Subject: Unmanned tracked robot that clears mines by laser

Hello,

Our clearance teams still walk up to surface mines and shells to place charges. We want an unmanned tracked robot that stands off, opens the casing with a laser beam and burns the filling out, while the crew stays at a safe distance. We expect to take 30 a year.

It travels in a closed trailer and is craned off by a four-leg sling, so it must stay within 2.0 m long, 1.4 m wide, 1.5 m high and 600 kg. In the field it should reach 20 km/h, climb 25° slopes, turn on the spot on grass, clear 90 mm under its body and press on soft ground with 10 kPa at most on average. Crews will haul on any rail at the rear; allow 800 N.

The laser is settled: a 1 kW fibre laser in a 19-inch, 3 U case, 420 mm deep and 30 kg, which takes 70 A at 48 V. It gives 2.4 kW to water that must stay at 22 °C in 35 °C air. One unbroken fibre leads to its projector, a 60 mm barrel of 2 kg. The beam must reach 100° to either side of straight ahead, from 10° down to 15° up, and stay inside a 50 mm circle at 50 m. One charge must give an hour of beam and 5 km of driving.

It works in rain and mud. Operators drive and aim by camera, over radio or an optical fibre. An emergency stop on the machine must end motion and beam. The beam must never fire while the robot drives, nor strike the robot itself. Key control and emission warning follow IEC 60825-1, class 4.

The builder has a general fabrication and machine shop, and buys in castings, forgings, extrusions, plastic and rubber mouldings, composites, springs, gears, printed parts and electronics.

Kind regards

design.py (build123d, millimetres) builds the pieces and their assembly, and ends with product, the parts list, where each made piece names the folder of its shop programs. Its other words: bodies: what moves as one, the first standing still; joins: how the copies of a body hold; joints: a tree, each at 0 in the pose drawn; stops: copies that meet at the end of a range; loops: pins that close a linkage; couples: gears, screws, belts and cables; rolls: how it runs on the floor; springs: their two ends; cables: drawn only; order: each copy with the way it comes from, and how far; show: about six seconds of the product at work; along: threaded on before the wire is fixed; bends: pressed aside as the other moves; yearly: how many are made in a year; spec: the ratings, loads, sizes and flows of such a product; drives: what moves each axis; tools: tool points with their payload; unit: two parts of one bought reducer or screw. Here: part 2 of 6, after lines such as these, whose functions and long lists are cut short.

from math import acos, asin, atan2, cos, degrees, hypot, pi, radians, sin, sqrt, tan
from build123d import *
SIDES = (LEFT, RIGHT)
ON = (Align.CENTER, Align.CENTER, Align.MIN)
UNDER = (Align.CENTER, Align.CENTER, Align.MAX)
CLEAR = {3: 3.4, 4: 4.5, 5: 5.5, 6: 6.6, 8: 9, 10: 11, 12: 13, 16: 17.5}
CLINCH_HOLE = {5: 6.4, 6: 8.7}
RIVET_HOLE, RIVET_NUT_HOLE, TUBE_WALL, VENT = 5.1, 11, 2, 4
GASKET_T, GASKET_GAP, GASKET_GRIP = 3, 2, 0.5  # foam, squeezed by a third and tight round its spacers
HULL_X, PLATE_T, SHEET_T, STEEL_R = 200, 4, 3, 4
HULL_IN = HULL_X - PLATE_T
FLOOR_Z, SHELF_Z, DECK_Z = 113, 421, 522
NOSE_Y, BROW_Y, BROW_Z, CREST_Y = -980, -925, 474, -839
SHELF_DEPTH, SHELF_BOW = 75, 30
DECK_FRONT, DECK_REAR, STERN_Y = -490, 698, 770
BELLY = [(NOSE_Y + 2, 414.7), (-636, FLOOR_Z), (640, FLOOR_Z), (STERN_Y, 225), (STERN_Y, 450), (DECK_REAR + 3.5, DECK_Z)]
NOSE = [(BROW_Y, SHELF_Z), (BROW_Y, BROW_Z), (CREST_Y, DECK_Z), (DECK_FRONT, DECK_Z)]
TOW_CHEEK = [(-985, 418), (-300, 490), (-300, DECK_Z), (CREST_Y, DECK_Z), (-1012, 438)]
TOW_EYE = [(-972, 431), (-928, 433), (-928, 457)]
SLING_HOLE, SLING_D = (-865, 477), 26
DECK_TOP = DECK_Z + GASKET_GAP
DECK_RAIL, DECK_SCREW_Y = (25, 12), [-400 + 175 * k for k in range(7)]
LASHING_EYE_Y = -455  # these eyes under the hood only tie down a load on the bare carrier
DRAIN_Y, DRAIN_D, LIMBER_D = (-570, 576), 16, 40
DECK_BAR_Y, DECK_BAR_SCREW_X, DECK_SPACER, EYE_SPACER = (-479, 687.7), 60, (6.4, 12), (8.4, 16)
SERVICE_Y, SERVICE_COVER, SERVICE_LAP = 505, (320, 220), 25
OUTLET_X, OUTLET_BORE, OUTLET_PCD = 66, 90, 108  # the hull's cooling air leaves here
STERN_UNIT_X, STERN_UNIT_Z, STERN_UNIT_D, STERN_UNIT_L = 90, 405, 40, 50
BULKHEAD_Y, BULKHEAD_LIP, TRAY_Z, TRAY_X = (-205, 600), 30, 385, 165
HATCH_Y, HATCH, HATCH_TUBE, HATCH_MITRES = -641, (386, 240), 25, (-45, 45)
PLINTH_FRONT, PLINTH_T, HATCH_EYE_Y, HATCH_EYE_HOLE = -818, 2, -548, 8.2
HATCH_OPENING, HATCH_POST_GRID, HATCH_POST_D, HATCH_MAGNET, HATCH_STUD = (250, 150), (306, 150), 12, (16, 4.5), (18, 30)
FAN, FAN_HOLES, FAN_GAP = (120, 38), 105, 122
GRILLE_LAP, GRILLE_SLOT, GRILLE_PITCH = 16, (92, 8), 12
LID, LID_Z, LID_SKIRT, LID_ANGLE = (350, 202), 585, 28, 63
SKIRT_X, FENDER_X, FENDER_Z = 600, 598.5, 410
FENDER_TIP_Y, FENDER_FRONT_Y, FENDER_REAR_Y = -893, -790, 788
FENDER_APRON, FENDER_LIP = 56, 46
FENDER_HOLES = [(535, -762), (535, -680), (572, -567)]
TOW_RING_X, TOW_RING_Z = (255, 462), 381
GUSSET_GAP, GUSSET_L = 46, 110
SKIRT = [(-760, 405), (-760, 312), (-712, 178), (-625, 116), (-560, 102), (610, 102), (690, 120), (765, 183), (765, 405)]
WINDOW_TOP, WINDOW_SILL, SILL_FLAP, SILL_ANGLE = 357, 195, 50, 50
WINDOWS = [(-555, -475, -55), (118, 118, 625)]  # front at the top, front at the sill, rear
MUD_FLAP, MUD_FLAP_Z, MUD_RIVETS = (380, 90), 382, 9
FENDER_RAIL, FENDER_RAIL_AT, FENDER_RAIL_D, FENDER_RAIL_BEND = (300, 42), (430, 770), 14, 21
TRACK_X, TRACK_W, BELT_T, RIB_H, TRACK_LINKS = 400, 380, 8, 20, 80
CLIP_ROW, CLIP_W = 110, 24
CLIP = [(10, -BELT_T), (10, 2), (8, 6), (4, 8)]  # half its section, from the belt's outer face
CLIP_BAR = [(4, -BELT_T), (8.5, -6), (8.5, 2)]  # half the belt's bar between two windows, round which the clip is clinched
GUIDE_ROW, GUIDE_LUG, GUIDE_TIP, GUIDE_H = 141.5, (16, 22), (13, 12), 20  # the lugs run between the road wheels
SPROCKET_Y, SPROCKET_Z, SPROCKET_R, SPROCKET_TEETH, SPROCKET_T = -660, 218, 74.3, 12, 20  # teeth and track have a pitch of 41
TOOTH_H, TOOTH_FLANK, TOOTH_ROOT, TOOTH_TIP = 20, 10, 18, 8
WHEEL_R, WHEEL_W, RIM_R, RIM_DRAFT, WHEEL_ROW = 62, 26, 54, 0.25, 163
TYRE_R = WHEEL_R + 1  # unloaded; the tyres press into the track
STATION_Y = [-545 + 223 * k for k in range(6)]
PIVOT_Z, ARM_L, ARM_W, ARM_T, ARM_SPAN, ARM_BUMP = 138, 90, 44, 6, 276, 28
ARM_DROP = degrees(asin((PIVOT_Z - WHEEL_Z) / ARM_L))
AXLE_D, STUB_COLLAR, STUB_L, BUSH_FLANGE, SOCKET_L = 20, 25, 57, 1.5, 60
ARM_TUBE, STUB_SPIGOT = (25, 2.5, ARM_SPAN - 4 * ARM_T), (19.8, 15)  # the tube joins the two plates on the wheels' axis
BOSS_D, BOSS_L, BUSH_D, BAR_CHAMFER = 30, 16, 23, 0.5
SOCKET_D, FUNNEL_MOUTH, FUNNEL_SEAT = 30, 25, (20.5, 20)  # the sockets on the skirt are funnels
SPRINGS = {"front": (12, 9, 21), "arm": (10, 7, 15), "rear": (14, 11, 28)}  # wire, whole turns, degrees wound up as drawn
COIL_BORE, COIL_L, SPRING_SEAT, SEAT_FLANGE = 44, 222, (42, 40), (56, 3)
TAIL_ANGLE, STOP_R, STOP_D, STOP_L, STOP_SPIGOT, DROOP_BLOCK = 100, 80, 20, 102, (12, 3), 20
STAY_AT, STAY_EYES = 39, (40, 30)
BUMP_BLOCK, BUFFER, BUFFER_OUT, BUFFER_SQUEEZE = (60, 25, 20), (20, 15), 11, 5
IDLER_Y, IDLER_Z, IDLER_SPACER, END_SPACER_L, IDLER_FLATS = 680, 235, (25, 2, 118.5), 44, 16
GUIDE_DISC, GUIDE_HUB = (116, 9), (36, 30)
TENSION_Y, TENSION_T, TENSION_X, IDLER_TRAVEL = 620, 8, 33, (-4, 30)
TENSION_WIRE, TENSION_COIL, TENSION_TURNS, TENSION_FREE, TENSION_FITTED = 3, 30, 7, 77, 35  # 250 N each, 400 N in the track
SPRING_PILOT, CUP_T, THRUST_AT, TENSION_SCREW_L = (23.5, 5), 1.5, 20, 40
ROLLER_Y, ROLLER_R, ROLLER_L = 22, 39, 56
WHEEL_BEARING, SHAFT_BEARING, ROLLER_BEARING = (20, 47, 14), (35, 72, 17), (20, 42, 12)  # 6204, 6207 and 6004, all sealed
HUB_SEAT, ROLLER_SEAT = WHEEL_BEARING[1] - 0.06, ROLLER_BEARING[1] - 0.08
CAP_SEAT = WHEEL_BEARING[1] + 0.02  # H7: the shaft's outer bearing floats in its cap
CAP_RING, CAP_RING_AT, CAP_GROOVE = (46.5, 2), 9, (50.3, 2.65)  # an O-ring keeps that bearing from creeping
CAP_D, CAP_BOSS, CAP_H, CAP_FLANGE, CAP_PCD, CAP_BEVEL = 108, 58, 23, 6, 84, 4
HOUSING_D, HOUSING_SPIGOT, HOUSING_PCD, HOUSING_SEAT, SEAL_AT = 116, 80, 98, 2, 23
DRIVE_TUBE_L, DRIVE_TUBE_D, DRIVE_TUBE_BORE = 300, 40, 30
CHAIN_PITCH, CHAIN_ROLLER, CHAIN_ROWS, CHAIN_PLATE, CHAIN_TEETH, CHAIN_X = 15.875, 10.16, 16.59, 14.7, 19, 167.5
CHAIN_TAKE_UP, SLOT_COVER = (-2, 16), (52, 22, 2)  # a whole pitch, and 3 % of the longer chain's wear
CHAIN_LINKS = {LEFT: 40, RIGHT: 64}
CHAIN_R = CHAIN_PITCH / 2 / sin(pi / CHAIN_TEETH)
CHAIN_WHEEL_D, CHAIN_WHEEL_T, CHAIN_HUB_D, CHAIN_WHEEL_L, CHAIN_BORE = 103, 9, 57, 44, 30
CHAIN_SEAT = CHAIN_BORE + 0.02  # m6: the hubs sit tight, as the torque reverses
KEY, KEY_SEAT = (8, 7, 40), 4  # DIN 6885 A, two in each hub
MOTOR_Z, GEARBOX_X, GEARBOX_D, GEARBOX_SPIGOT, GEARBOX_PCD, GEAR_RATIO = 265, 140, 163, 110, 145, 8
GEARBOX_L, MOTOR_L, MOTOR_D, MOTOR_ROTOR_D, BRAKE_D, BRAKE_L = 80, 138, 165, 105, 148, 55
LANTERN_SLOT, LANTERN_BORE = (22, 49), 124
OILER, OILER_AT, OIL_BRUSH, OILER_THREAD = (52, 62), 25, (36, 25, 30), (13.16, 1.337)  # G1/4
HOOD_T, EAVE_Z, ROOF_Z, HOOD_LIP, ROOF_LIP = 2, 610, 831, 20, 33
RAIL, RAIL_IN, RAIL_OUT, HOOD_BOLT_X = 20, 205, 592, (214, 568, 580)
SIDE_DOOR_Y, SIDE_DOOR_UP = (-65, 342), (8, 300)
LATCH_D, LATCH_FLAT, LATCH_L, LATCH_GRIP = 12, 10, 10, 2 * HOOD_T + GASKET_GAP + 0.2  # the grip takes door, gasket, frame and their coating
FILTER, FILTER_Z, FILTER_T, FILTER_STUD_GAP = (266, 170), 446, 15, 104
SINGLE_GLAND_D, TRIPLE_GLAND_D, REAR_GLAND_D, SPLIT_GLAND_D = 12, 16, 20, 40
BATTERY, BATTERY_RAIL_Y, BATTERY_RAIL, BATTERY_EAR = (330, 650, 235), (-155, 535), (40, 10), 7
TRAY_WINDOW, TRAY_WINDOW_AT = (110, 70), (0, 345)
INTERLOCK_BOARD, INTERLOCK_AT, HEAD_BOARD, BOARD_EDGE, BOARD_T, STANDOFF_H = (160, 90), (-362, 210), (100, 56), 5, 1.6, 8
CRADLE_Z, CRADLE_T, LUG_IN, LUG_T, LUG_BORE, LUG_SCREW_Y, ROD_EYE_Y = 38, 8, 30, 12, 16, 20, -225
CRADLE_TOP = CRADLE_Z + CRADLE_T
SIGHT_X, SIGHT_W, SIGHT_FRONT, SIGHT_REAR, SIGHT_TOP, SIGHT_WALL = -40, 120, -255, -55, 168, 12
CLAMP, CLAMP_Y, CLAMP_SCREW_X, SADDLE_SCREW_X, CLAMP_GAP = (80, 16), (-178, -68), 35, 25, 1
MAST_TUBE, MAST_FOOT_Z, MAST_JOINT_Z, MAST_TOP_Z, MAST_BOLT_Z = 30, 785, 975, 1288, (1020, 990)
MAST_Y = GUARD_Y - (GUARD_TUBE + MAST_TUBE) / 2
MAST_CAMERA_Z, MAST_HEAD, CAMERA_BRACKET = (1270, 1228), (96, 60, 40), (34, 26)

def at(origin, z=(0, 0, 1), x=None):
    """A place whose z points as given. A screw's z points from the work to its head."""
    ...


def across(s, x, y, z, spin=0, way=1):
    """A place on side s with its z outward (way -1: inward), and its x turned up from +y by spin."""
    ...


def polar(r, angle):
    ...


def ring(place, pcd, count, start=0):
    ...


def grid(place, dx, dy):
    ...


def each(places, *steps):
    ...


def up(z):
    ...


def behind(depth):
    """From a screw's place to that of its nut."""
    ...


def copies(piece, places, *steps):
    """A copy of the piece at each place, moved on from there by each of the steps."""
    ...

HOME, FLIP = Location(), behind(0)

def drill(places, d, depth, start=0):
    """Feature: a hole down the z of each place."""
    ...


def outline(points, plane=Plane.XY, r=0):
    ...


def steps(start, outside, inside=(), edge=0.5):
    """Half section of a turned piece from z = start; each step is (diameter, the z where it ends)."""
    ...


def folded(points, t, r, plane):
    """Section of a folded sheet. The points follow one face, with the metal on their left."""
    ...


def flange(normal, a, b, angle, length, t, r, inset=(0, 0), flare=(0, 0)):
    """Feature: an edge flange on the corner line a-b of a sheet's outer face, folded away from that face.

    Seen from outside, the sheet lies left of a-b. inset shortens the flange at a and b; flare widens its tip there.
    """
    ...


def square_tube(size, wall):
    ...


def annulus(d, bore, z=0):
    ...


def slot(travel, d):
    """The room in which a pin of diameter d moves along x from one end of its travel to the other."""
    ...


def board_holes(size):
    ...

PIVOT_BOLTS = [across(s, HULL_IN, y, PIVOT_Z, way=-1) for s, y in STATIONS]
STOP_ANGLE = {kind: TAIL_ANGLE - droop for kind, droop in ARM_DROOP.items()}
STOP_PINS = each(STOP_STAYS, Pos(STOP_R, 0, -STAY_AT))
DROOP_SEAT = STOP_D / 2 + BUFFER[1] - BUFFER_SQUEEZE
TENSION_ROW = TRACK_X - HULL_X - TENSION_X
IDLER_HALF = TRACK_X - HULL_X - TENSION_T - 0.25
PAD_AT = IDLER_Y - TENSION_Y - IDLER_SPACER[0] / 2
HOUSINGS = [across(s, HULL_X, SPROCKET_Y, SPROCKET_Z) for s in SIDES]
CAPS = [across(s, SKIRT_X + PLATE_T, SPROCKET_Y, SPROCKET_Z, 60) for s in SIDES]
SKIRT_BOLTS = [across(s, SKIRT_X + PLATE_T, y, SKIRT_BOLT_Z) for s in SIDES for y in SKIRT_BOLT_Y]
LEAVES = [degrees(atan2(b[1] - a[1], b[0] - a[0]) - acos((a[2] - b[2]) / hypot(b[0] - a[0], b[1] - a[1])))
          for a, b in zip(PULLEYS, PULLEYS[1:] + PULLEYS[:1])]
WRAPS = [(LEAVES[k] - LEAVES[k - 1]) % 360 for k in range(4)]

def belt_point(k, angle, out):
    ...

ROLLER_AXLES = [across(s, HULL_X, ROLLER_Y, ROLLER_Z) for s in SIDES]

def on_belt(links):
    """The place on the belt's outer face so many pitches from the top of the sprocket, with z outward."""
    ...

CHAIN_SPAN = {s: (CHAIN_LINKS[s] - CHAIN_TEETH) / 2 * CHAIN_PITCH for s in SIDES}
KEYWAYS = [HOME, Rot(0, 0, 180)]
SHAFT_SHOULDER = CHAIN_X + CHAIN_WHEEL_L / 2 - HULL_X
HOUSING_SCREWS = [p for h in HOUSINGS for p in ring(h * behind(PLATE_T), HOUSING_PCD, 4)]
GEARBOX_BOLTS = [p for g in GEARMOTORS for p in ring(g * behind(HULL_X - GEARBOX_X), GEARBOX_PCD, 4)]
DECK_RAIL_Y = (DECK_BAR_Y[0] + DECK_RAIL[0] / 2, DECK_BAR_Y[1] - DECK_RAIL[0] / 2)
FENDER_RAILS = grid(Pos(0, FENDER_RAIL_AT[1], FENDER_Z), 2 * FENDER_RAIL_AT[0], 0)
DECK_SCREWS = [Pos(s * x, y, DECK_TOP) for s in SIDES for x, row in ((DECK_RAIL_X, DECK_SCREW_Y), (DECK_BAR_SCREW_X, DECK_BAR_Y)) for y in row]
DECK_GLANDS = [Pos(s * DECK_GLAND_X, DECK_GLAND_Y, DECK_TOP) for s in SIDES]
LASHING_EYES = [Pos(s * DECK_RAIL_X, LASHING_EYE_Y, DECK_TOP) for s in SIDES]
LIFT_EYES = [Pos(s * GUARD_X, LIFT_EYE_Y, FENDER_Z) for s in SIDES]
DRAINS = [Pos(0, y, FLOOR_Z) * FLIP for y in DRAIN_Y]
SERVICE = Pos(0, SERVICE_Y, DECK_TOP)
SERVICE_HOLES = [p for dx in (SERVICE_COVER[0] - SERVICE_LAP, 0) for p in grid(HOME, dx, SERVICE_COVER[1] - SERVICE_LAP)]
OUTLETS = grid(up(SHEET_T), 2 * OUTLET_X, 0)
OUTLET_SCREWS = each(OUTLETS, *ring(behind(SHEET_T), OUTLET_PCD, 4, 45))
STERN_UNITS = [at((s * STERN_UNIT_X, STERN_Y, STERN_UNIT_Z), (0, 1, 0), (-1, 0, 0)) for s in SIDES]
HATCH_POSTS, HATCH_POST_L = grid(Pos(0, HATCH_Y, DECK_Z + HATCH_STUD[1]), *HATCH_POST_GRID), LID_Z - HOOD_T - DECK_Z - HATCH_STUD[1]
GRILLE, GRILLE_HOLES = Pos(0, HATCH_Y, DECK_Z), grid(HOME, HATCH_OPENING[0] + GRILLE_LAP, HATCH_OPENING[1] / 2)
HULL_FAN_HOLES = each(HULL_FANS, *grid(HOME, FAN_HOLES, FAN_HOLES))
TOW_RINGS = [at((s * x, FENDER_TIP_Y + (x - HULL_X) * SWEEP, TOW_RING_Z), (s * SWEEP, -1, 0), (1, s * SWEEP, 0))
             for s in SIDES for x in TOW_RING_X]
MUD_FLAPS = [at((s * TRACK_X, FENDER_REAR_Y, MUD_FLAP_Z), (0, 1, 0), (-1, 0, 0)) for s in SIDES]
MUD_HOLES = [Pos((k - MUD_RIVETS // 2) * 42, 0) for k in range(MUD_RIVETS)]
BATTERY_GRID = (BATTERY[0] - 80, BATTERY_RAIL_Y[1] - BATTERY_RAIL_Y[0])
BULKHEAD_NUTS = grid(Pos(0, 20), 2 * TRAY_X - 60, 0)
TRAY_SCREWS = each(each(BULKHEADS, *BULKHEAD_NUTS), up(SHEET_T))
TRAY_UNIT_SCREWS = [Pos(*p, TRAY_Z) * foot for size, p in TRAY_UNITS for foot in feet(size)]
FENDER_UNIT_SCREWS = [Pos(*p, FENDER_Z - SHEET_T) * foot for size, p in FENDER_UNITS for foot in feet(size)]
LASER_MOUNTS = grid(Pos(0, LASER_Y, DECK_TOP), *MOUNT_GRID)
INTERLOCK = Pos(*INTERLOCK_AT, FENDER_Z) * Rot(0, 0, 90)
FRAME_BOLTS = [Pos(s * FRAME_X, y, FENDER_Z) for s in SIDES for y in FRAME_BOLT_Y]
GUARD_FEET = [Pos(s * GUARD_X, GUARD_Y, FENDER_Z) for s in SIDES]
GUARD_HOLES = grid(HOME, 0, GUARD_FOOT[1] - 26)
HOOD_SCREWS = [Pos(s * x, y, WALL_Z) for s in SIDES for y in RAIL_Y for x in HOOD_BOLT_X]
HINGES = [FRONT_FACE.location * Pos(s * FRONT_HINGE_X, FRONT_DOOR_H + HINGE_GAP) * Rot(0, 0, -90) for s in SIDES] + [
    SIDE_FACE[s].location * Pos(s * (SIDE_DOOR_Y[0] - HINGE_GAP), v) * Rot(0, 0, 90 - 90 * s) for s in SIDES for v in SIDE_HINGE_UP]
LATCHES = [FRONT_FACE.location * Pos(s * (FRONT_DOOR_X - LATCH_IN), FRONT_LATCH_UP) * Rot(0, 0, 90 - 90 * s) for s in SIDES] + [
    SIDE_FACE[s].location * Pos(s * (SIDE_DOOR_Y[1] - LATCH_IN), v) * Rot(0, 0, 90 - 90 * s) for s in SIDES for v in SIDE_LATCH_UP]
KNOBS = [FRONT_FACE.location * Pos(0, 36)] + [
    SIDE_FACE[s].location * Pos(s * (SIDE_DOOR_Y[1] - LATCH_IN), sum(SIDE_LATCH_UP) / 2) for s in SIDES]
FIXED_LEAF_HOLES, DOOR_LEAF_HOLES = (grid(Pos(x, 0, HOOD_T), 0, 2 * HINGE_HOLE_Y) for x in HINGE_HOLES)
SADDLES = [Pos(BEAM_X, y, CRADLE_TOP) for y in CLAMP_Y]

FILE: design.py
LUG_SCREWS = grid(up(CRADLE_TOP), 2 * LUG_IN + LUG_T, 2 * LUG_SCREW_Y)
SADDLE_DOWEL = Pos(SADDLE_SCREW_X / 2, 0) * FLIP
CRADLE_DOWELS = grid(up(CRADLE_Z), 2 * LUG_IN + LUG_T, 0) + each(SADDLES, SADDLE_DOWEL)
MAST_CAMERAS = [at((0, MAST_Y - MAST_TUBE / 2, z), (0, -1, 0), (1, 0, 0)) for z in MAST_CAMERA_Z]


def eye_place(eye):
    """A camera's place in the sight: on the front face, with z along its line of sight and y up."""
    return at((eye[0], SIGHT_FRONT, eye[1]), (0, -1, 0), (1, 0, 0))


# ---- Hull ----

def make_hull_side(s):
    with BuildPart() as side:
        corners = [(NOSE_Y, SHELF_Z), (NOSE_Y, SHELF_Z - 5.5), *BELLY[1:], *NOSE[2::-1]]
        extrude(outline(corners, Plane.YZ.offset(s * HULL_IN)), s * PLATE_T)
        drill([across(s, HULL_X, *SLING_HOLE)], SLING_D, PLATE_T)
        drill(HOUSINGS, HOUSING_SPIGOT + 0.3, PLATE_T)
        drill(HOUSING_SCREWS, CLEAR[8], PLATE_T)
        with BuildSketch(*[Plane(place) for place in GEARBOX_BOLTS]) as slots:
            add(slot(CHAIN_TAKE_UP, CLEAR[8]))  # the gearmotor slides back to tension its chain
        extrude(slots.sketch, -PLATE_T, mode=Mode.SUBTRACT)
        drill(PIVOT_BOLTS + ROLLER_AXLES, CLEAR[12], PLATE_T)
        drill(STOP_PINS, STOP_SPIGOT[0] + 0.2, PLATE_T)
    return side.part


def make_belly():
    with BuildPart() as belly:
        extrude(folded(BELLY, SHEET_T, STEEL_R, Plane.YZ), HULL_IN, both=True)
        drill(STERN_UNITS, STERN_UNIT_D + 0.4, SHEET_T)
        drill(DRAINS, DRAIN_D + 0.4, SHEET_T)
    return belly.part


def make_nose_shelf():
    with BuildPart() as shelf:
        with BuildSketch():
            with BuildLine():
                Polyline((HULL_IN, 0), (HULL_IN, SHELF_DEPTH), (-HULL_IN, SHELF_DEPTH), (-HULL_IN, 0))
                ThreePointArc((-HULL_IN, 0), (0, -SHELF_BOW), (HULL_IN, 0))
            make_face()
        extrude(amount=-PLATE_T)
    return shelf.part


def make_nose_cover():
    with BuildPart() as cover:
        extrude(folded(NOSE[::-1], SHEET_T, STEEL_R, Plane.YZ), HULL_IN, both=True)
        with BuildSketch(Plane((0, HATCH_Y, DECK_Z))):
            RectangleRounded(*HATCH_OPENING, 15)
        extrude(amount=-SHEET_T, mode=Mode.SUBTRACT)
        drill(each([GRILLE], *GRILLE_HOLES), CLINCH_HOLE[5], SHEET_T)
    return cover.part


def make_tow_cheek():
    with BuildPart() as cheek:
        with BuildSketch(Plane.YZ) as plate:
            Polygon(*TOW_CHEEK, align=None)
            fillet(plate.vertices().sort_by(Axis.X)[:2], 12)
            add(outline(TOW_EYE, r=3), mode=Mode.SUBTRACT)
            with Locations(SLING_HOLE):
                Circle(SLING_D / 2, mode=Mode.SUBTRACT)
        extrude(amount=PLATE_T / 2, both=True)
    return cheek.part


def make_bulkhead():
    with BuildPart() as bulkhead:
        section = [(BULKHEAD_LIP, 0), (0, 0), (0, FLOOR_Z + SHEET_T - TRAY_Z)]
        extrude(folded(section, SHEET_T, STEEL_R, Plane.YZ), HULL_IN, both=True)
        drill(grid(at((0, 0, -135), (0, -1, 0), (1, 0, 0)), 180, 0), 130, SHEET_T)
        drill(grid(at((0, *section[-1]), (0, -1, 0), (1, 0, 0)), 2 * HULL_IN, 0), LIMBER_D, SHEET_T)  # water runs through to the drains
        drill(BULKHEAD_NUTS, CLINCH_HOLE[5], SHEET_T)
    return bulkhead.part


def flat_bar(size, start, end, holes):
    """A length of flat bar along y, on z = 0; holes are (y, diameter)."""
    with BuildPart() as bar:
        with Locations((0, (start + end) / 2)):
            Box(size[0], end - start, size[1], align=ON)
        for y, d in holes:
            drill([Pos(0, y, size[1])], d, size[1])
    return bar.part


def make_deck_rail():
    return flat_bar(DECK_RAIL, *DECK_RAIL_Y, [(LASHING_EYE_Y, 8), *[(y, 6) for y in DECK_SCREW_Y]])


def make_deck_bar():
    return flat_bar(DECK_RAIL, -HULL_IN, HULL_IN, [(s * DECK_BAR_SCREW_X, 6) for s in SIDES])


def make_battery_rail():  # it carries the battery from side to side of the hull
    return flat_bar(BATTERY_RAIL, -HULL_IN, HULL_IN, [(s * BATTERY_GRID[0] / 2, 8) for s in SIDES])


def deck_outline(z):
    with BuildSketch(Plane((0, (DECK_FRONT + DECK_REAR) / 2, z))) as plan:
        RectangleRounded(2 * HULL_IN - 2, DECK_REAR - DECK_FRONT - 2, 3)
    return plan.sketch


def service_outline(inset, place=HOME):
    with BuildSketch(Plane(place)) as plan:
        RectangleRounded(*(size - 2 * inset for size in SERVICE_COVER), 12)
    return plan.sketch


def make_deck():
    with BuildPart() as deck:
        extrude(deck_outline(DECK_TOP), -SHEET_T)
        extrude(service_outline(SERVICE_LAP, SERVICE), -SHEET_T, mode=Mode.SUBTRACT)
        drill(DECK_SCREWS, CLEAR[6], SHEET_T)
        drill(LASHING_EYES, CLEAR[8], SHEET_T)
        drill(LASER_MOUNTS + each([SERVICE], *SERVICE_HOLES), CLINCH_HOLE[6], SHEET_T)
        drill(DECK_GLANDS, SPLIT_GLAND_D + 0.4, SHEET_T)
    return deck.part


def make_deck_gasket():
    x, (front, rear), seat = HULL_IN - DECK_RAIL[0], DECK_RAIL_Y, DECK_Z - SHEET_T
    with BuildPart() as gasket:
        extrude(deck_outline(seat), GASKET_T)
        extrude(outline([(-x, front), (x, front), (x, rear), (-x, rear)], Plane.XY.offset(seat), 3), GASKET_T, mode=Mode.SUBTRACT)
        for places, (_, d) in ((DECK_SCREWS, DECK_SPACER), (LASHING_EYES, EYE_SPACER)):
            drill(places, d - GASKET_GRIP, DECK_TOP - seat)
    return gasket.part


def make_service_cover():  # over the fuses
    with BuildPart() as cover:
        extrude(service_outline(0), SHEET_T)
        drill(each(SERVICE_HOLES, FLIP), CLEAR[6], SHEET_T)
        drill(OUTLETS, OUTLET_BORE, SHEET_T)
        drill(OUTLET_SCREWS, CLEAR[4], SHEET_T)
    return cover.part


def make_outlet_vent():
    with BuildPart() as vent:
        revolve(steps(0, [(120, 9), (OUTLET_BORE + 6, 52)], [(OUTLET_BORE, 52)], 0), Axis.Z)
        with Locations(up(52)), PolarLocations(0, 2, 0, 180):
            Box(120, 54, 22, align=UNDER, mode=Mode.SUBTRACT)
        revolve(outline([(0, 52), (56, 52), (61, 47), (61, 26), (64, 26), (64, 48), (57, 55), (0, 55)], Plane.XZ), Axis.Z)
        drill(ring(FLIP, OUTLET_PCD, 4, 45), 4, 8)
    return vent.part


def make_drain_valve():
    with BuildPart() as valve:
        Cylinder(DRAIN_D / 2, 11, align=UNDER)
        extrude(hexagon(22), 6)
        Hole(3)
    return valve.part


def make_service_gasket():
    with BuildPart() as gasket:
        extrude(service_outline(0), GASKET_T)
        extrude(service_outline(SERVICE_LAP), GASKET_T, mode=Mode.SUBTRACT)
        drill(each(SERVICE_HOLES, FLIP), DECK_SPACER[1] - GASKET_GRIP, GASKET_T)
    return gasket.part


def make_fender(s):
    corners = [(s * x, y, FENDER_Z) for x, y in (
        (HULL_X, FENDER_TIP_Y), (FENDER_X, FENDER_FRONT_Y), (FENDER_X, FENDER_REAR_Y), (HULL_X, FENDER_REAR_Y))]
    with BuildPart() as fender:
        extrude(outline([p[:2] for p in corners], Plane.XY.offset(FENDER_Z)), -SHEET_T)
        for k, (length, inset) in enumerate(((FENDER_APRON, (3, 7)), (FENDER_LIP, (7, 9)), (FENDER_LIP, (9, 0)))):
            flange((0, 0, 1), *corners[k:k + 2][::s], 90, length, SHEET_T, STEEL_R, inset[::s])
        drill([Pos(s * x, y, FENDER_Z) for x, y in FENDER_HOLES], CLEAR[8], SHEET_T)
        drill(TOW_RINGS + FRAME_BOLTS, CLEAR[10], SHEET_T)
        drill(LIFT_EYES, CLEAR[16], SHEET_T)
        drill(each(FENDER_RAILS, *grid(HOME, FENDER_RAIL[0], 0)), FENDER_RAIL_D + 0.2, SHEET_T)
        drill(SKIRT_BOLTS, RIVET_NUT_HOLE, 10)
        drill(each(MUD_FLAPS, *MUD_HOLES), RIVET_HOLE, SHEET_T)
        drill(HOOD_SCREWS, CLINCH_HOLE[5], SHEET_T, RAIL)
        drill(each(GUARD_FEET, HOME, *GUARD_HOLES), CLEAR[8], SHEET_T)  # the middle one drains the post
        drill(FENDER_UNIT_SCREWS, CLEAR[5], SHEET_T)
        drill(each([INTERLOCK], *board_holes(INTERLOCK_BOARD)), 3, SHEET_T)
    return fender.part


def make_fender_rail():
    half, high = FENDER_RAIL[0] / 2, FENDER_RAIL[1]
    with BuildPart() as rail:
        with BuildLine(Plane.XZ):
            FilletPolyline((-half, 0), (-half, high), (half, high), (half, 0), radius=FENDER_RAIL_BEND)
        with BuildSketch(Plane((-half, 0, 0))):
            Circle(FENDER_RAIL_D / 2)
        sweep()
    return rail.part


def make_ring_gusset():  # braces the fender's apron beside a tow ring
    top = FENDER_Z - SHEET_T - TOW_RING_Z
    corners = [(-top, -SHEET_T), (top - 5, -SHEET_T), (top, -SHEET_T - 5), (top, -GUSSET_L), (top - 6, -GUSSET_L), (-top, -12)]
    with BuildPart() as gusset:
        extrude(outline(corners, Plane.YZ), SHEET_T / 2, both=True)
    return gusset.part


def make_skirt(s):
    x = s * (SKIRT_X + PLATE_T)
    face = Plane.YZ.offset(x)
    with BuildPart() as skirt:
        extrude(outline(SKIRT, face, 12), -s * PLATE_T)
        for top, front, rear in WINDOWS:
            with BuildSketch(face) as window:
                Polygon((front, WINDOW_SILL), (rear, WINDOW_SILL), (rear, WINDOW_TOP), (top, WINDOW_TOP), align=None)
                fillet(window.vertices().group_by(Axis.Y)[-1], 14)
                with Locations((front + 3, WINDOW_SILL), (rear - 3, WINDOW_SILL)):
                    Rectangle(6, 28)  # bend reliefs
            extrude(amount=-s * PLATE_T, mode=Mode.SUBTRACT)
            sill = [(x, rear - 6, WINDOW_SILL), (x, front + 6, WINDOW_SILL)]
            flange((s, 0, 0), *sill[::s], SILL_ANGLE, SILL_FLAP, PLATE_T, STEEL_R + 1, flare=(-4, -4))
        drill(SKIRT_BOLTS + [p for cap in CAPS for p in ring(cap, CAP_PCD, 4)], CLEAR[8], PLATE_T)
        drill([across(s, abs(x), y, PIVOT_Z) for y in STATION_Y], CLEAR[12], PLATE_T)
        drill(CAPS, CAP_BOSS - 3, PLATE_T)  # passes over the bearing, on which the cap then centres itself
    return skirt.part


def make_mud_flap():
    with BuildPart() as flap:
        with BuildSketch(Plane((0, 12 - MUD_FLAP[1] / 2, 0))):
            RectangleRounded(*MUD_FLAP, 5)
        extrude(amount=SHEET_T)
        drill(each(MUD_HOLES, FLIP), RIVET_HOLE, SHEET_T)
    return flap.part


def make_mud_strip():
    with BuildPart() as strip:
        with BuildSketch():
            RectangleRounded(MUD_FLAP[0], 22, 3)
        extrude(amount=HOOD_T)
        drill(each(MUD_HOLES, FLIP), RIVET_HOLE, HOOD_T)
    return strip.part


def cut_tube(size, wall, length, mitres=(0, 0), holes=()):
    """Square tube along z. A mitre moves its end along z by tan(mitre) times x; holes are (z, diameter, direction)."""
    with BuildPart() as tube:
        extrude(square_tube(size, wall), length + size, both=True)
        low, high = (size * tan(radians(m)) for m in mitres)
        ends = [(-size, -low), (size, low), (size, length + high), (-size, length - high)]
        extrude(outline(ends, Plane.XZ), size, both=True, mode=Mode.INTERSECT)
        for z, d, way in holes:
            drill([at((0, 0, z), way)], d, size, -size / 2)
    return tube.part


def make_hatch_bar(length):
    return cut_tube(HATCH_TUBE, TUBE_WALL, length - HATCH_TUBE, HATCH_MITRES)


def make_hatch_short_bar():
    eye = HATCH_EYE_Y - HATCH_Y + (HATCH[1] - HATCH_TUBE) / 2
    with BuildPart() as bar:
        add(make_hatch_bar(HATCH[1]))
        drill([at((HATCH_TUBE / 2, 0, eye), (1, 0, 0))], HATCH_EYE_HOLE, TUBE_WALL)
    return bar.part


def make_hatch_plinth():
    x, rear, front = HATCH[0] / 2, HATCH[1] / 2, PLINTH_FRONT - HATCH_Y
    with BuildPart() as plinth:
        with BuildSketch():
            add(outline([(-x, front), (x, front), (x, rear), (-x, rear)], r=3))
            RectangleRounded(*(size - 2 * HATCH_TUBE + 2 for size in HATCH), 3, mode=Mode.SUBTRACT)
        extrude(amount=PLINTH_T)
    return plinth.part


def make_hatch_stud():  # the lid's magnets stand on these, above the frame, so that it slides off forward from under the hood
    with BuildPart() as stud:
        Cylinder(HATCH_STUD[0] / 2, HATCH_STUD[1], align=ON)
    return stud.part


def make_hatch_lid():
    corners = [(i * LID[0] / 2, j * LID[1] / 2, 0) for i, j in ((-1, -1), (1, -1), (1, 1), (-1, 1))]
    flare = round(LID_SKIRT * cos(radians(LID_ANGLE))) + 1
    with BuildPart() as lid:
        Box(*LID, HOOD_T, align=UNDER)
        for k in range(4):
            flange((0, 0, 1), corners[k - 1], corners[k], LID_ANGLE, LID_SKIRT, HOOD_T, HOOD_T, (3.5, 3.5), (flare, flare))
    return lid.part


def make_hatch_post():
    with BuildPart() as post:
        Cylinder(HATCH_POST_D / 2, HATCH_POST_L - HATCH_MAGNET[1], align=ON)
        drill([FLIP], 6, 12)
    return post.part


def make_pot_magnet():
    with BuildPart() as magnet:
        revolve(steps(0, [HATCH_MAGNET, (6, HATCH_MAGNET[1] + 8)]), Axis.Z)
    return magnet.part


def make_hatch_grille():  # carries the filter and the hull's fans, and keeps fingers from them
    with BuildPart() as grille:
        with BuildSketch():
            RectangleRounded(*(size + 2 * GRILLE_LAP for size in HATCH_OPENING), 10)
            with GridLocations(FAN_GAP, GRILLE_PITCH, 2, 9):
                SlotOverall(*GRILLE_SLOT, mode=Mode.SUBTRACT)
        extrude(amount=HOOD_T)
        drill(each(GRILLE_HOLES, FLIP), CLEAR[5], HOOD_T)
        drill(each([GRILLE.inverse()], *HULL_FAN_HOLES), CLEAR[4], HOOD_T)
    return grille.part


def make_hatch_filter():
    with BuildPart() as mat:
        Box(*(size - 2 * HATCH_TUBE for size in HATCH), FILTER_T, align=ON)
        drill(grid(FLIP, *HATCH_POST_GRID), HATCH_STUD[0] - 2, FILTER_T)  # stretched over the studs
    return mat.part


def make_tray():
    front, rear = BULKHEAD_Y
    with BuildPart() as tray:
        section = [(-TRAY_X, TRAY_Z + 25), (-TRAY_X, TRAY_Z), (TRAY_X, TRAY_Z), (TRAY_X, TRAY_Z + 25)]
        extrude(folded(section, SHEET_T, STEEL_R, Plane.XZ.offset(-rear)), rear - front)
        drill(TRAY_SCREWS + TRAY_UNIT_SCREWS, CLEAR[5], SHEET_T)
        with BuildSketch(Plane((*TRAY_WINDOW_AT, TRAY_Z))):
            RectangleRounded(*TRAY_WINDOW, 20)
        extrude(amount=SHEET_T, mode=Mode.SUBTRACT)
    return tray.part


# ---- Running gear ----

def belt_outline(out):
    with BuildSketch(Plane.YZ) as sketch:
        with BuildLine():
            for k in range(4):
                ThreePointArc(*[belt_point(k, LEAVES[k - 1] + WRAPS[k] * part, out) for part in (0, 0.5, 1)])
                Line(belt_point(k, LEAVES[k], out), belt_point(k + 1, LEAVES[k], out))
        make_face()
    return sketch.sketch


def track_rib():
    """A cross rib, broken at the clip rows and notched along its crest."""
    with BuildPart() as rib:
        extrude(outline([(-7, -2), (7, -2), (3, RIB_H), (-3, RIB_H)], Plane.YZ), TRACK_W / 2 - 2, both=True)
        with GridLocations(2 * CLIP_ROW, 0, 2, 1):
            Box(36, 20, 3 * RIB_H, mode=Mode.SUBTRACT)
        for x in (-46, 46):
            extrude(outline([(x - 9, RIB_H + 1), (x, RIB_H - 9), (x + 9, RIB_H + 1)], Plane.XZ), 10, both=True, mode=Mode.SUBTRACT)
    return rib.part


def cross_bar(half, width):
    with BuildPart() as bar:
        extrude(outline(half + [(-y, z) for y, z in half[::-1]], Plane.YZ), width / 2, both=True)
    return bar.part


def guide_lug():  # z = 0 on the belt's inner face; its taper leads a lifted wheel back in
    with BuildPart() as lug:
        for root, tip, plane, mode in zip(GUIDE_LUG, GUIDE_TIP, (Plane.XZ, Plane.YZ), (Mode.ADD, Mode.INTERSECT)):
            extrude(outline([(-root / 2, 2), (-tip / 2, -GUIDE_H), (tip / 2, -GUIDE_H), (root / 2, 2)], plane), GUIDE_H, both=True, mode=mode)
    return lug.part


def make_track():
    links = [on_belt(k) for k in range(TRACK_LINKS)]
    with BuildPart() as link:
        add([track_rib(), *copies(cross_bar(CLIP_BAR, CLIP_W + 14), grid(HOME, 2 * CLIP_ROW, 0))])
        add(copies(guide_lug(), grid(up(-BELT_T), 2 * GUIDE_ROW, 0)))
    with BuildPart() as track:
        extrude(belt_outline(BELT_T), TRACK_W / 2, both=True)
        extrude(belt_outline(0), TRACK_W / 2, both=True, mode=Mode.SUBTRACT)
        for s in SIDES:  # the bars part these two gaps into the windows for the teeth
            extrude(Pos(s * CLIP_ROW, 0) * belt_outline(2 * BELT_T), CLIP_W / 2, both=True, mode=Mode.SUBTRACT)
        with Locations(*links):
            add(link.part)
    return track.part


def make_track_clips():
    with BuildPart() as clip:
        add(cross_bar(CLIP, CLIP_W))
        add(cross_bar(CLIP_BAR, CLIP_W), mode=Mode.SUBTRACT)
    with BuildPart() as row:
        with Locations(*[on_belt(k) for k in range(TRACK_LINKS)]):
            add(clip.part)
    return row.part


def make_sprocket_disc():  # its teeth stand through the windows, and their square flanks drive the steel clips
    half = [(SPROCKET_R + TOOTH_H, TOOTH_TIP / 2), (SPROCKET_R + TOOTH_FLANK, TOOTH_ROOT / 2), (SPROCKET_R - 2, TOOTH_ROOT / 2)]
    with BuildPart() as disc:
        with BuildSketch():
            Circle(SPROCKET_R)
            with PolarLocations(0, SPROCKET_TEETH):
                Polygon(*half, *[(r, -y) for r, y in half[::-1]], align=None)
            with PolarLocations(47, 6):
                Circle(14, mode=Mode.SUBTRACT)
            Circle(DRIVE_TUBE_D / 2 + 0.1, mode=Mode.SUBTRACT)
        extrude(amount=SPROCKET_T / 2, both=True)
    return disc.part


def round_tube(d, wall, length):
    with BuildPart() as tube:
        extrude(annulus(d, d - 2 * wall), length)
    return tube.part


def make_drive_tube():
    return round_tube(DRIVE_TUBE_D, (DRIVE_TUBE_D - DRIVE_TUBE_BORE) / 2, DRIVE_TUBE_L)


def key_seat(z):
    """The outline of a DIN 6885 key's seat in a chain wheel's shaft, on the seat's floor."""
    with BuildSketch(Plane((CHAIN_BORE / 2 - KEY_SEAT, 0, z), (0, 0, 1), (1, 0, 0))) as seat:
        SlotOverall(KEY[2], KEY[0])
    return seat.sketch


def key_seats(z):
    """Feature: the seats of a chain wheel's two keys."""
    for keyway in KEYWAYS:
        extrude(keyway * key_seat(z), KEY_SEAT + 1, mode=Mode.SUBTRACT)


def make_inner_stub():  # z = 0 on the hull's side
    start, tube = SHAFT_SHOULDER - CHAIN_WHEEL_L + 0.5, TRACK_X - DRIVE_TUBE_L / 2 - HULL_X
    with BuildPart() as stub:
        revolve(steps(start, [(CHAIN_SEAT, SHAFT_SHOULDER), (SHAFT_BEARING[0] + 0.01, HOUSING_SEAT + SHAFT_BEARING[2]),
                              (DRIVE_TUBE_D, tube), (DRIVE_TUBE_BORE - 0.2, tube + 25)]), Axis.Z)
        extrude(annulus(40, 33, HOUSING_SEAT), -1.6, mode=Mode.SUBTRACT)  # DIN 471 groove
        key_seats(SHAFT_SHOULDER - CHAIN_WHEEL_L / 2)
        drill([up(start) * FLIP], 12, 26)
    return stub.part


def make_outer_stub():  # z = 0 on the skirt's outer face
    tube = TRACK_X + DRIVE_TUBE_L / 2 - SKIRT_X - PLATE_T
    with BuildPart() as stub:
        revolve(steps(tube - 25, [(DRIVE_TUBE_BORE - 0.2, tube), (38, tube + 10), (26, 2), (WHEEL_BEARING[0] + 0.01, 17)]), Axis.Z)
    return stub.part


def make_bearing_housing():
    _, outside, width = SHAFT_BEARING
    with BuildPart() as housing:
        revolve(steps(-3.5, [(HOUSING_SPIGOT, 0), (HOUSING_D, 16), (80, SEAL_AT + 8)],
                      [(outside, HOUSING_SEAT + width), (65, SEAL_AT - 2), (56, SEAL_AT), (62, SEAL_AT + 8)]), Axis.Z)
        extrude(annulus(75, 60, HOUSING_SEAT), -2.65, mode=Mode.SUBTRACT)  # DIN 472 groove
        drill(ring(FLIP, HOUSING_PCD, 4), 8, 16)
    return housing.part

def make_bearing_cap():
    r = CAP_BOSS / 2
    with BuildPart() as cap:
        revolve(steps(-3, [(CAP_BOSS - 4, 0), (CAP_D, CAP_FLANGE), (CAP_BOSS, CAP_H)], edge=1), Axis.Z)
        revolve(outline([(r, CAP_H), (r - CAP_BEVEL, CAP_H), (r, CAP_H - CAP_BEVEL)], Plane.XZ), Axis.Z, mode=Mode.SUBTRACT)
        drill([behind(3)], CAP_SEAT, 22)
        extrude(annulus(CAP_GROOVE[0], 40, CAP_RING_AT), CAP_GROOVE[1] / 2, both=True, mode=Mode.SUBTRACT)
        chamfer(cap.faces().sort_by(Axis.Z)[0].inner_wires()[0].edges(), 1)
        drill(ring(FLIP, CAP_PCD, 4), CLEAR[8], CAP_FLANGE)
    return cap.part


def make_pivot_bar():
    with BuildPart() as bar:
        revolve(steps(0, [(AXLE_D, SKIRT_X - HULL_X)], edge=BAR_CHAMFER), Axis.Z)
        drill([FLIP, up(SKIRT_X - HULL_X)], 12, 25)
    return bar.part


def make_idler_axle():  # its flats slide in the tension brackets
    with BuildPart() as axle:
        Cylinder(AXLE_D / 2, SKIRT_X - HULL_X - 0.6)
        with Locations(*each([up(IDLER_HALF), behind(IDLER_HALF)], *grid(HOME, 0, IDLER_FLATS + AXLE_D))):
            Box(AXLE_D, AXLE_D, 2 * TENSION_T, align=ON, mode=Mode.SUBTRACT)
        drill([at((AXLE_D / 2, 0, w * TENSION_ROW), (1, 0, 0)) for w in SIDES], 8, AXLE_D)
    return axle.part


def make_pivot_socket():  # carries the pivot bar and the stop's stay
    with BuildPart() as socket:
        revolve(steps(0, [(SOCKET_D, SOCKET_L)], [(AXLE_D + 0.2, SOCKET_L)], 1), Axis.Z)
    return socket.part


def make_skirt_socket():  # its funnel gathers the pivot bar as the skirt goes on
    (seat, seat_l), r = FUNNEL_SEAT, SOCKET_D / 2
    half = [(seat / 2, 0), (r - 0.5, 0), (r, 0.5), (r, SOCKET_L - 0.5), (r - 0.5, SOCKET_L), (FUNNEL_MOUTH / 2, SOCKET_L), (seat / 2, seat_l)]
    with BuildPart() as socket:
        revolve(outline(half, Plane.XZ), Axis.Z)
    return socket.part


def make_idler_spacer():
    return round_tube(*IDLER_SPACER)


def make_end_spacer():  # one on each side of a guide disc; the thrust pad passes through the outer one
    d, wall, _ = IDLER_SPACER
    with BuildPart() as spacer:
        add(round_tube(d, wall, END_SPACER_L))
        drill([at((d / 2, 0, IDLER_HALF - TENSION_ROW), (1, 0, 0))], CLEAR[8], d)
    return spacer.part


def make_guide_disc():  # runs clear of the belt, and turns when the lugs beside it touch
    (d, t), (hub, length) = GUIDE_DISC, GUIDE_HUB
    with BuildPart() as disc:
        revolve(steps(-length / 2, [(hub, -t), (d, 0), (hub, length / 2)], [(AXLE_D + 0.2, length / 2)], 1), Axis.Z)
    return disc.part


def make_tension_spring():
    return round_tube(TENSION_COIL, TENSION_WIRE, TENSION_FITTED)


def make_spring_cup():  # centres the tension spring on the screw
    d, length = SPRING_PILOT
    with BuildPart() as cup:
        revolve(steps(0, [(TENSION_COIL, CUP_T), (d, CUP_T + length)]), Axis.Z)
        drill([FLIP], CLEAR[8], CUP_T + length)
    return cup.part


def make_thrust_pad():  # z = 0 on the end spacer; the spring pushes it aft, and under pull its stem stands on the tension screw
    (d, length), seat = SPRING_PILOT, PAD_AT - TENSION_T - CUP_T - TENSION_FITTED
    with BuildPart() as pad:
        revolve(steps(-AXLE_D, [(7.9, 0), (TENSION_COIL, seat), (d, seat + length), (14, PAD_AT - THRUST_AT)]), Axis.Z)
    return pad.part


def make_arm_tube():
    return round_tube(*ARM_TUBE)


def make_arm_boss():  # H7 for the bush; both are welded in on one mandrel
    with BuildPart() as boss:
        revolve(steps(-BOSS_L, [(BOSS_D, 0)], [(BUSH_D, 0)]), Axis.Z)
    return boss.part


def make_arm_plate(tail=False):  # the inner plate's tail carries the droop buffer
    reach, back = STOP_R + DROOP_BLOCK / 2 + 3, DROOP_SEAT + DROOP_BLOCK + 3
    corners = [(0, -20), (STOP_R - STOP_D, DROOP_SEAT), (reach, DROOP_SEAT), (reach, back), (STOP_R - STOP_D, back), (0, 20)]
    with BuildPart() as plate:
        with BuildSketch():
            with Locations((ARM_L / 2, 0)):
                SlotCenterToCenter(ARM_L, ARM_W)
            if tail:
                add(outline(corners, r=3), rotation=TAIL_ANGLE + ARM_DROP)
            Circle(BOSS_D / 2 + 0.1, mode=Mode.SUBTRACT)
            with Locations((ARM_L, 0)):
                Circle(STUB_SPIGOT[0] / 2 + 0.1, mode=Mode.SUBTRACT)
        extrude(amount=ARM_T / 2, both=True)
    return plate.part


def make_wheel_stub():  # z = 0 level with the outer end of the arm's boss
    seat = WHEEL_ROW - ARM_SPAN / 2 - WHEEL_BEARING[2] / 2
    with BuildPart() as stub:
        revolve(steps(-2 * ARM_T - STUB_SPIGOT[1], [(STUB_SPIGOT[0], -ARM_T), (STUB_COLLAR, seat), (AXLE_D, STUB_L)], edge=1), Axis.Z)
        extrude(annulus(22, 19, seat + WHEEL_BEARING[2]), 1.3, mode=Mode.SUBTRACT)  # DIN 471 groove
    return stub.part


def make_stop_pin():  # anchors the spring and meets the droop buffer
    d, length = STOP_SPIGOT
    with BuildPart() as pin:
        revolve(steps(-length, [(d, 0), (STOP_D, STOP_L)], edge=1), Axis.Z)
    return pin.part


def make_stop_stay():  # ties the stop pin to the pivot socket, so that their loads reach the hull's side in its own plane
    (root, tip), holes = STAY_EYES, (SOCKET_D, STOP_D)
    angle = degrees(acos((root - tip) / 2 / STOP_R))
    a, b = Vector(polar(root / 2, angle)), Vector(STOP_R, 0) + Vector(polar(tip / 2, angle))
    with BuildPart() as stay:
        with BuildSketch():
            with BuildLine():
                Line(a, b)
                ThreePointArc(b, (STOP_R + tip / 2, 0), (b.X, -b.Y))
                Line((b.X, -b.Y), (a.X, -a.Y))
                ThreePointArc((a.X, -a.Y), (-root / 2, 0), a)
            make_face()
            for x, d in zip((0, STOP_R), holes):
                with Locations((x, 0)):
                    Circle(d / 2 + 0.1, mode=Mode.SUBTRACT)
        extrude(amount=ARM_T)
    return stay.part


def make_droop_block():  # z = 0 on the buffer's seat
    with BuildPart() as block:
        Box(DROOP_BLOCK, DROOP_BLOCK, DROOP_BLOCK, align=UNDER)
        drill([HOME], 6, DROOP_BLOCK)
    return block.part


def make_bump_block():  # z = 0 on the buffer's seat, x off the hull
    length, high, out = BUMP_BLOCK
    with BuildPart() as block:
        with Locations((out / 2 - BUFFER_OUT, 0)):
            Box(out, length, high, align=UNDER)
        drill([HOME], 6, high)
    return block.part


def make_bump_stop():
    with BuildPart() as buffer:
        revolve(steps(-18, [(6, 0), BUFFER]), Axis.Z)
    return buffer.part


def spring_legs(s, kind):
    """Root and tip of the leg on the stop pin, then of the leg on the arm's tube; z = 0 on the hull's side."""
    wire, legs = SPRINGS[kind][0], []
    r = (COIL_BORE + wire) / 2
    for hand, angle, reach, d in ((1, STOP_ANGLE[kind], STOP_R, STOP_D), (-1, -ARM_DROP, ARM_L, ARM_TUBE[0])):
        heading = angle - hand * degrees(asin((r + (d + wire) / 2) / reach))
        root = Vector(*polar(r, s * (heading + 90 * hand)), TRACK_X - HULL_X - hand * COIL_L / 2)
        legs.append((root, root + Vector(polar(reach, s * heading))))
    return legs


def make_arm_spring(s, kind):  # open-wound, so that it sheds mud; bump winds it tighter; its helix is drawn as arcs
    (wire, turns, _), legs = SPRINGS[kind], spring_legs(s, kind)
    (first, first_tip), (last, _) = legs
    start, end = (degrees(atan2(root.Y, root.X)) for root in (first, last))
    r, arcs = (COIL_BORE + wire) / 2, 4 * turns + 1
    step, rise = (360 * turns + s * (end - start) % 360) / arcs, COIL_L / arcs
    points = [(*polar(r, start + s * step * k), first.Z + rise * k) for k in range(arcs + 1)]
    way = (first - first_tip).normalized() + Vector(0, 0, rise / 2 / r / tan(radians(step / 2)))
    with BuildPart() as spring:
        with BuildSketch(Plane(first, z_dir=way)):
            Circle(wire / 2)
        with BuildLine():
            for ends in zip(points, points[1:]):
                way = TangentArc(*ends, tangent=way) % 1
        sweep()
        for face, (root, tip) in zip(spring.faces().filter_by(GeomType.PLANE).sort_by(Axis.Z), legs):
            extrude(face, (tip - root).length + 1, dir=(tip - root).normalized())
            drill([at(tip, root - tip)], wire + 2, 2)  # the leg is cropped square
    return spring.part


def make_spring_seat():  # carries an end of the coil on the pivot bar
    with BuildPart() as seat:
        revolve(steps(0, [SEAT_FLANGE, SPRING_SEAT], [(AXLE_D + 0.3, SPRING_SEAT[1])], 1), Axis.Z)
    return seat.part


def make_wheel_hub():
    half, seat, ring_face, draft = WHEEL_W / 2, HUB_SEAT / 2, WHEEL_BEARING[2] / 2, RIM_DRAFT
    boss = [(20.5, -ring_face), (20.5 + draft, -10), (27.5, -10), (27.5 + draft, 0), (27.5, half), (seat + 0.8, half), (seat, half - 1), (seat, -ring_face)]
    rim = [(RIM_R - 3.5, -half), (RIM_R + draft, -half), (RIM_R - draft, half), (RIM_R - 3.5, half), (RIM_R - 3.5 - draft, 0)]
    ribs = [[(r - 1, -11), (r + 1, -11), (r + 1 + draft, 0), (r + 1, 11), (r - 1, 11), (r - 1 - draft, 0)] for r in (34.5, 42.5)]
    with BuildPart() as hub:
        with BuildSketch(Plane.XZ) as section:
            for points in (boss, rim, *ribs, [(26, -1.5), (RIM_R - 2, -1.5), (RIM_R - 2, 1.5), (26, 1.5)]):
                Polygon(*points, align=None)
            fillet(section.vertices().filter_by_position(Axis.Y, -2.1, 2.1), 1)
        revolve(axis=Axis.Z)
        extrude(annulus(49.5, 40, ring_face), 1.85, mode=Mode.SUBTRACT)  # DIN 472 groove
    return hub.part


def make_tyre():
    half, draft = WHEEL_W / 2, RIM_DRAFT
    with BuildPart() as tyre:
        revolve(outline([(RIM_R + draft, -half), (TYRE_R, -half), (TYRE_R, half), (RIM_R - draft, half)], Plane.XZ), Axis.Z)
        chamfer(tyre.edges().filter_by(GeomType.CIRCLE).sort_by(SortBy.RADIUS)[-2:], 2)
    return tyre.part


def make_tension_bracket():  # x along the track from the idler's axis, z off the wall
    front = TENSION_Y - IDLER_Y
    with BuildPart() as bracket:
        extrude(folded([(front, 50), (front, 0), (IDLER_TRAVEL[1] + 22, 0)], TENSION_T, 9, Plane.XZ), 20, both=True)
        with BuildSketch() as way:
            add(slot(IDLER_TRAVEL, AXLE_D + 0.3))
            Rectangle(-2 * front, IDLER_FLATS + 0.4, mode=Mode.INTERSECT)
        extrude(way.sketch, TENSION_T, mode=Mode.SUBTRACT)
        drill([at((front, 0, TENSION_X), (-1, 0, 0))], 8, TENSION_T)
    return bracket.part


def make_roller_axle():
    shoulder = TRACK_X - HULL_X - ROLLER_L / 2
    with BuildPart() as axle:
        revolve(steps(0, [(STUB_COLLAR, shoulder), (AXLE_D, shoulder + ROLLER_L + 5)]), Axis.Z)
        extrude(annulus(22, 19, shoulder + ROLLER_L + 0.1), 1.3, mode=Mode.SUBTRACT)  # DIN 471 groove
        drill([FLIP], 12, 25)
    return axle.part


def make_return_roller():
    end, shoulder = ROLLER_L / 2, ROLLER_L / 2 - ROLLER_BEARING[2]
    with BuildPart() as roller:
        revolve(steps(-end, [(2 * ROLLER_R, end)], [(ROLLER_SEAT, -shoulder), (37, shoulder), (ROLLER_SEAT, end)], 0.8), Axis.Z)
    return roller.part


# ---- Track drives ----

def make_lantern():
    length = HULL_IN - GEARBOX_X
    with BuildPart() as lantern:
        revolve(steps(0, [(GEARBOX_D, length)], [(GEARBOX_SPIGOT, length - LANTERN_SLOT[1]), (LANTERN_BORE, length)], 1), Axis.Z)
        with Locations(*grid(up(length), 0, 2 * round(CHAIN_R))):
            Box(2 * GEARBOX_D, *LANTERN_SLOT, align=UNDER, mode=Mode.SUBTRACT)  # for the chain's two runs
        drill(ring(up(length), GEARBOX_PCD, 4), CLEAR[8], length)
    return lantern.part


def make_slot_cover():  # the washer of a gearbox bolt; it shuts the slot wherever the bolt stands
    with BuildPart() as cover:
        with BuildSketch():
            SlotOverall(*SLOT_COVER[:2])
            Circle(CLEAR[8] / 2, mode=Mode.SUBTRACT)
        extrude(amount=SLOT_COVER[2])
    return cover.part


def make_gearbox():
    with BuildPart() as case:
        revolve(steps(-4, [(GEARBOX_SPIGOT - 0.04, 0), (GEARBOX_D, 18), (120, GEARBOX_L - 10), (BRAKE_D, GEARBOX_L)],
                      [(40.1, 24), (98, GEARBOX_L)], 1), Axis.Z)
        drill(ring(FLIP, GEARBOX_PCD, 4), 8, 18)
    return case.part


def make_planet_carrier():  # z = 0 in the chain's middle plane
    shoulder, face = CHAIN_WHEEL_L / 2, CHAIN_X - GEARBOX_X
    with BuildPart() as carrier:
        revolve(steps(-shoulder - 4, [(CHAIN_SEAT, shoulder), (40, face + 24.2), (96, face + 66)]), Axis.Z)
        drill([up(face + 66)], 25, 30)
        key_seats(0)
        extrude(annulus(32, 28.6, -shoulder), -1.6, mode=Mode.SUBTRACT)  # DIN 471 groove
    return carrier.part


def make_traction_motor():
    with BuildPart() as motor:
        revolve(steps(0, [(MOTOR_D, MOTOR_L)], [(24.1, 18), (MOTOR_ROTOR_D + 2, MOTOR_L - 18), (20.1, MOTOR_L)], 2), Axis.Z)
        for z in range(28, MOTOR_L - 28, 16):  # cooling ribs
            extrude(annulus(MOTOR_D + 2, MOTOR_D - 12, z), 8, mode=Mode.SUBTRACT)
    return motor.part


def make_traction_rotor():
    with BuildPart() as rotor:
        revolve(steps(-43, [(24, 18.2), (MOTOR_ROTOR_D, MOTOR_L - 18.2), (20, MOTOR_L + BRAKE_L + 6)]), Axis.Z)
    return rotor.part


def make_traction_brake():
    with BuildPart() as brake:
        revolve(steps(0, [(BRAKE_D, 8), (120, 17), (BRAKE_D, BRAKE_L)], [(21, BRAKE_L)], 1), Axis.Z)
    return brake.part


def make_traction_encoder():
    with BuildPart() as encoder:
        revolve(steps(0, [(58, 12)], edge=1), Axis.Z)
        drill([FLIP], 21, 8)
    return encoder.part


def make_chain_wheel():
    end, inner, outer = CHAIN_WHEEL_L / 2, (CHAIN_ROWS - CHAIN_WHEEL_T) / 2, (CHAIN_ROWS + CHAIN_WHEEL_T) / 2
    hub, rim = CHAIN_HUB_D, CHAIN_WHEEL_D
    with BuildPart() as wheel:
        revolve(steps(-end, [(hub, -outer), (rim, -inner), (hub, inner), (rim, outer), (hub, end)], [(CHAIN_BORE, end)]), Axis.Z)
        with BuildSketch() as gaps:
            with PolarLocations(CHAIN_R, CHAIN_TEETH):
                Circle(CHAIN_ROLLER / 2 + 0.05)
                Polygon((-2, -4.6), (6, -8.8), (6, 8.8), (-2, 4.6), align=None)
        extrude(gaps.sketch, outer, both=True, mode=Mode.SUBTRACT)
        Box(CHAIN_BORE + 2 * 3.3, KEY[0], CHAIN_WHEEL_L, mode=Mode.SUBTRACT)
    return wheel.part


def make_chain(s):
    run, turn, span = CHAIN_SPAN[s] / CHAIN_PITCH, 360 / CHAIN_TEETH, Vector(CHAIN_SPAN[s], 0)
    pins = [Vector(k * CHAIN_PITCH, CHAIN_R) if k < run else span + Vector(polar(CHAIN_R, 90 - (k - run) * turn))
            for k in range(CHAIN_LINKS[s] // 2)]
    pins += [span - pin for pin in pins]
    with BuildPart() as chain:
        with BuildSketch(*[Plane.XY.offset(row * CHAIN_ROWS / 2 + side * 6.6) for row in SIDES for side in SIDES]):
            with Locations(span / 2):
                SlotCenterToCenter(CHAIN_SPAN[s], 2 * CHAIN_R + CHAIN_PLATE)
                SlotCenterToCenter(CHAIN_SPAN[s], 2 * CHAIN_R - CHAIN_PLATE, mode=Mode.SUBTRACT)
        extrude(amount=1.75, both=True)
        with Locations(*pins):
            Cylinder(CHAIN_ROLLER / 2, CHAIN_ROWS + 10)
    return chain.part


def make_key():
    with BuildPart() as key:
        extrude(key_seat(0), KEY[1])
    return key.part


def make_oiler_bracket():  # x toward the hull's side
    with BuildPart() as bracket:
        with BuildSketch():
            with Locations((HULL_IN - CHAIN_X, 0)):
                Rectangle(45, 30, align=(Align.MAX, Align.CENTER))
            Circle(OILER_THREAD[0] / 2 + 0.17, mode=Mode.SUBTRACT)
        extrude(amount=SHEET_T)
    return bracket.part


def make_chain_oiler():  # z = 0 under its bracket; it is changed through the hatch
    d, high = OILER
    with BuildPart() as oiler:
        revolve(steps(-8, [(OILER_THREAD[0], SHEET_T), (21, 12), (d, high)], edge=1), Axis.Z)
    return oiler.part


def make_oil_brush():
    with BuildPart() as brush:
        Box(*OIL_BRUSH, align=UNDER)
        drill([HOME], OILER_THREAD[0], 10)
        drill([HOME], 3, OIL_BRUSH[2])
    return brush.part


# ---- Hood ----

def side_door_outline(s, plane, inset):
    (front, rear), (low, high) = SIDE_DOOR_Y, SIDE_DOOR_UP
    with BuildSketch(plane) as sketch:
        with Locations((s * (front + rear) / 2, (low + high) / 2)):
            RectangleRounded(rear - front - 2 * inset, high - low - 2 * inset, 4)
    return sketch.sketch


def door_fittings(number):
    """Feature: the holes of a door's hinges, latches and knob."""
    drill(each(HINGES[2 * number:2 * number + 2], *DOOR_LEAF_HOLES), RIVET_HOLE, 2 * HOOD_T)
    drill([KNOBS[number]], CLEAR[5], HOOD_T)
    with BuildSketch(*[Plane(place) for place in LATCHES[2 * number:2 * number + 2]]) as holes:
        Circle(LATCH_D / 2 + 0.1)
        Rectangle(2 * LATCH_D, LATCH_FLAT + 0.2, mode=Mode.INTERSECT)
    extrude(holes.sketch, -HOOD_T, mode=Mode.SUBTRACT)
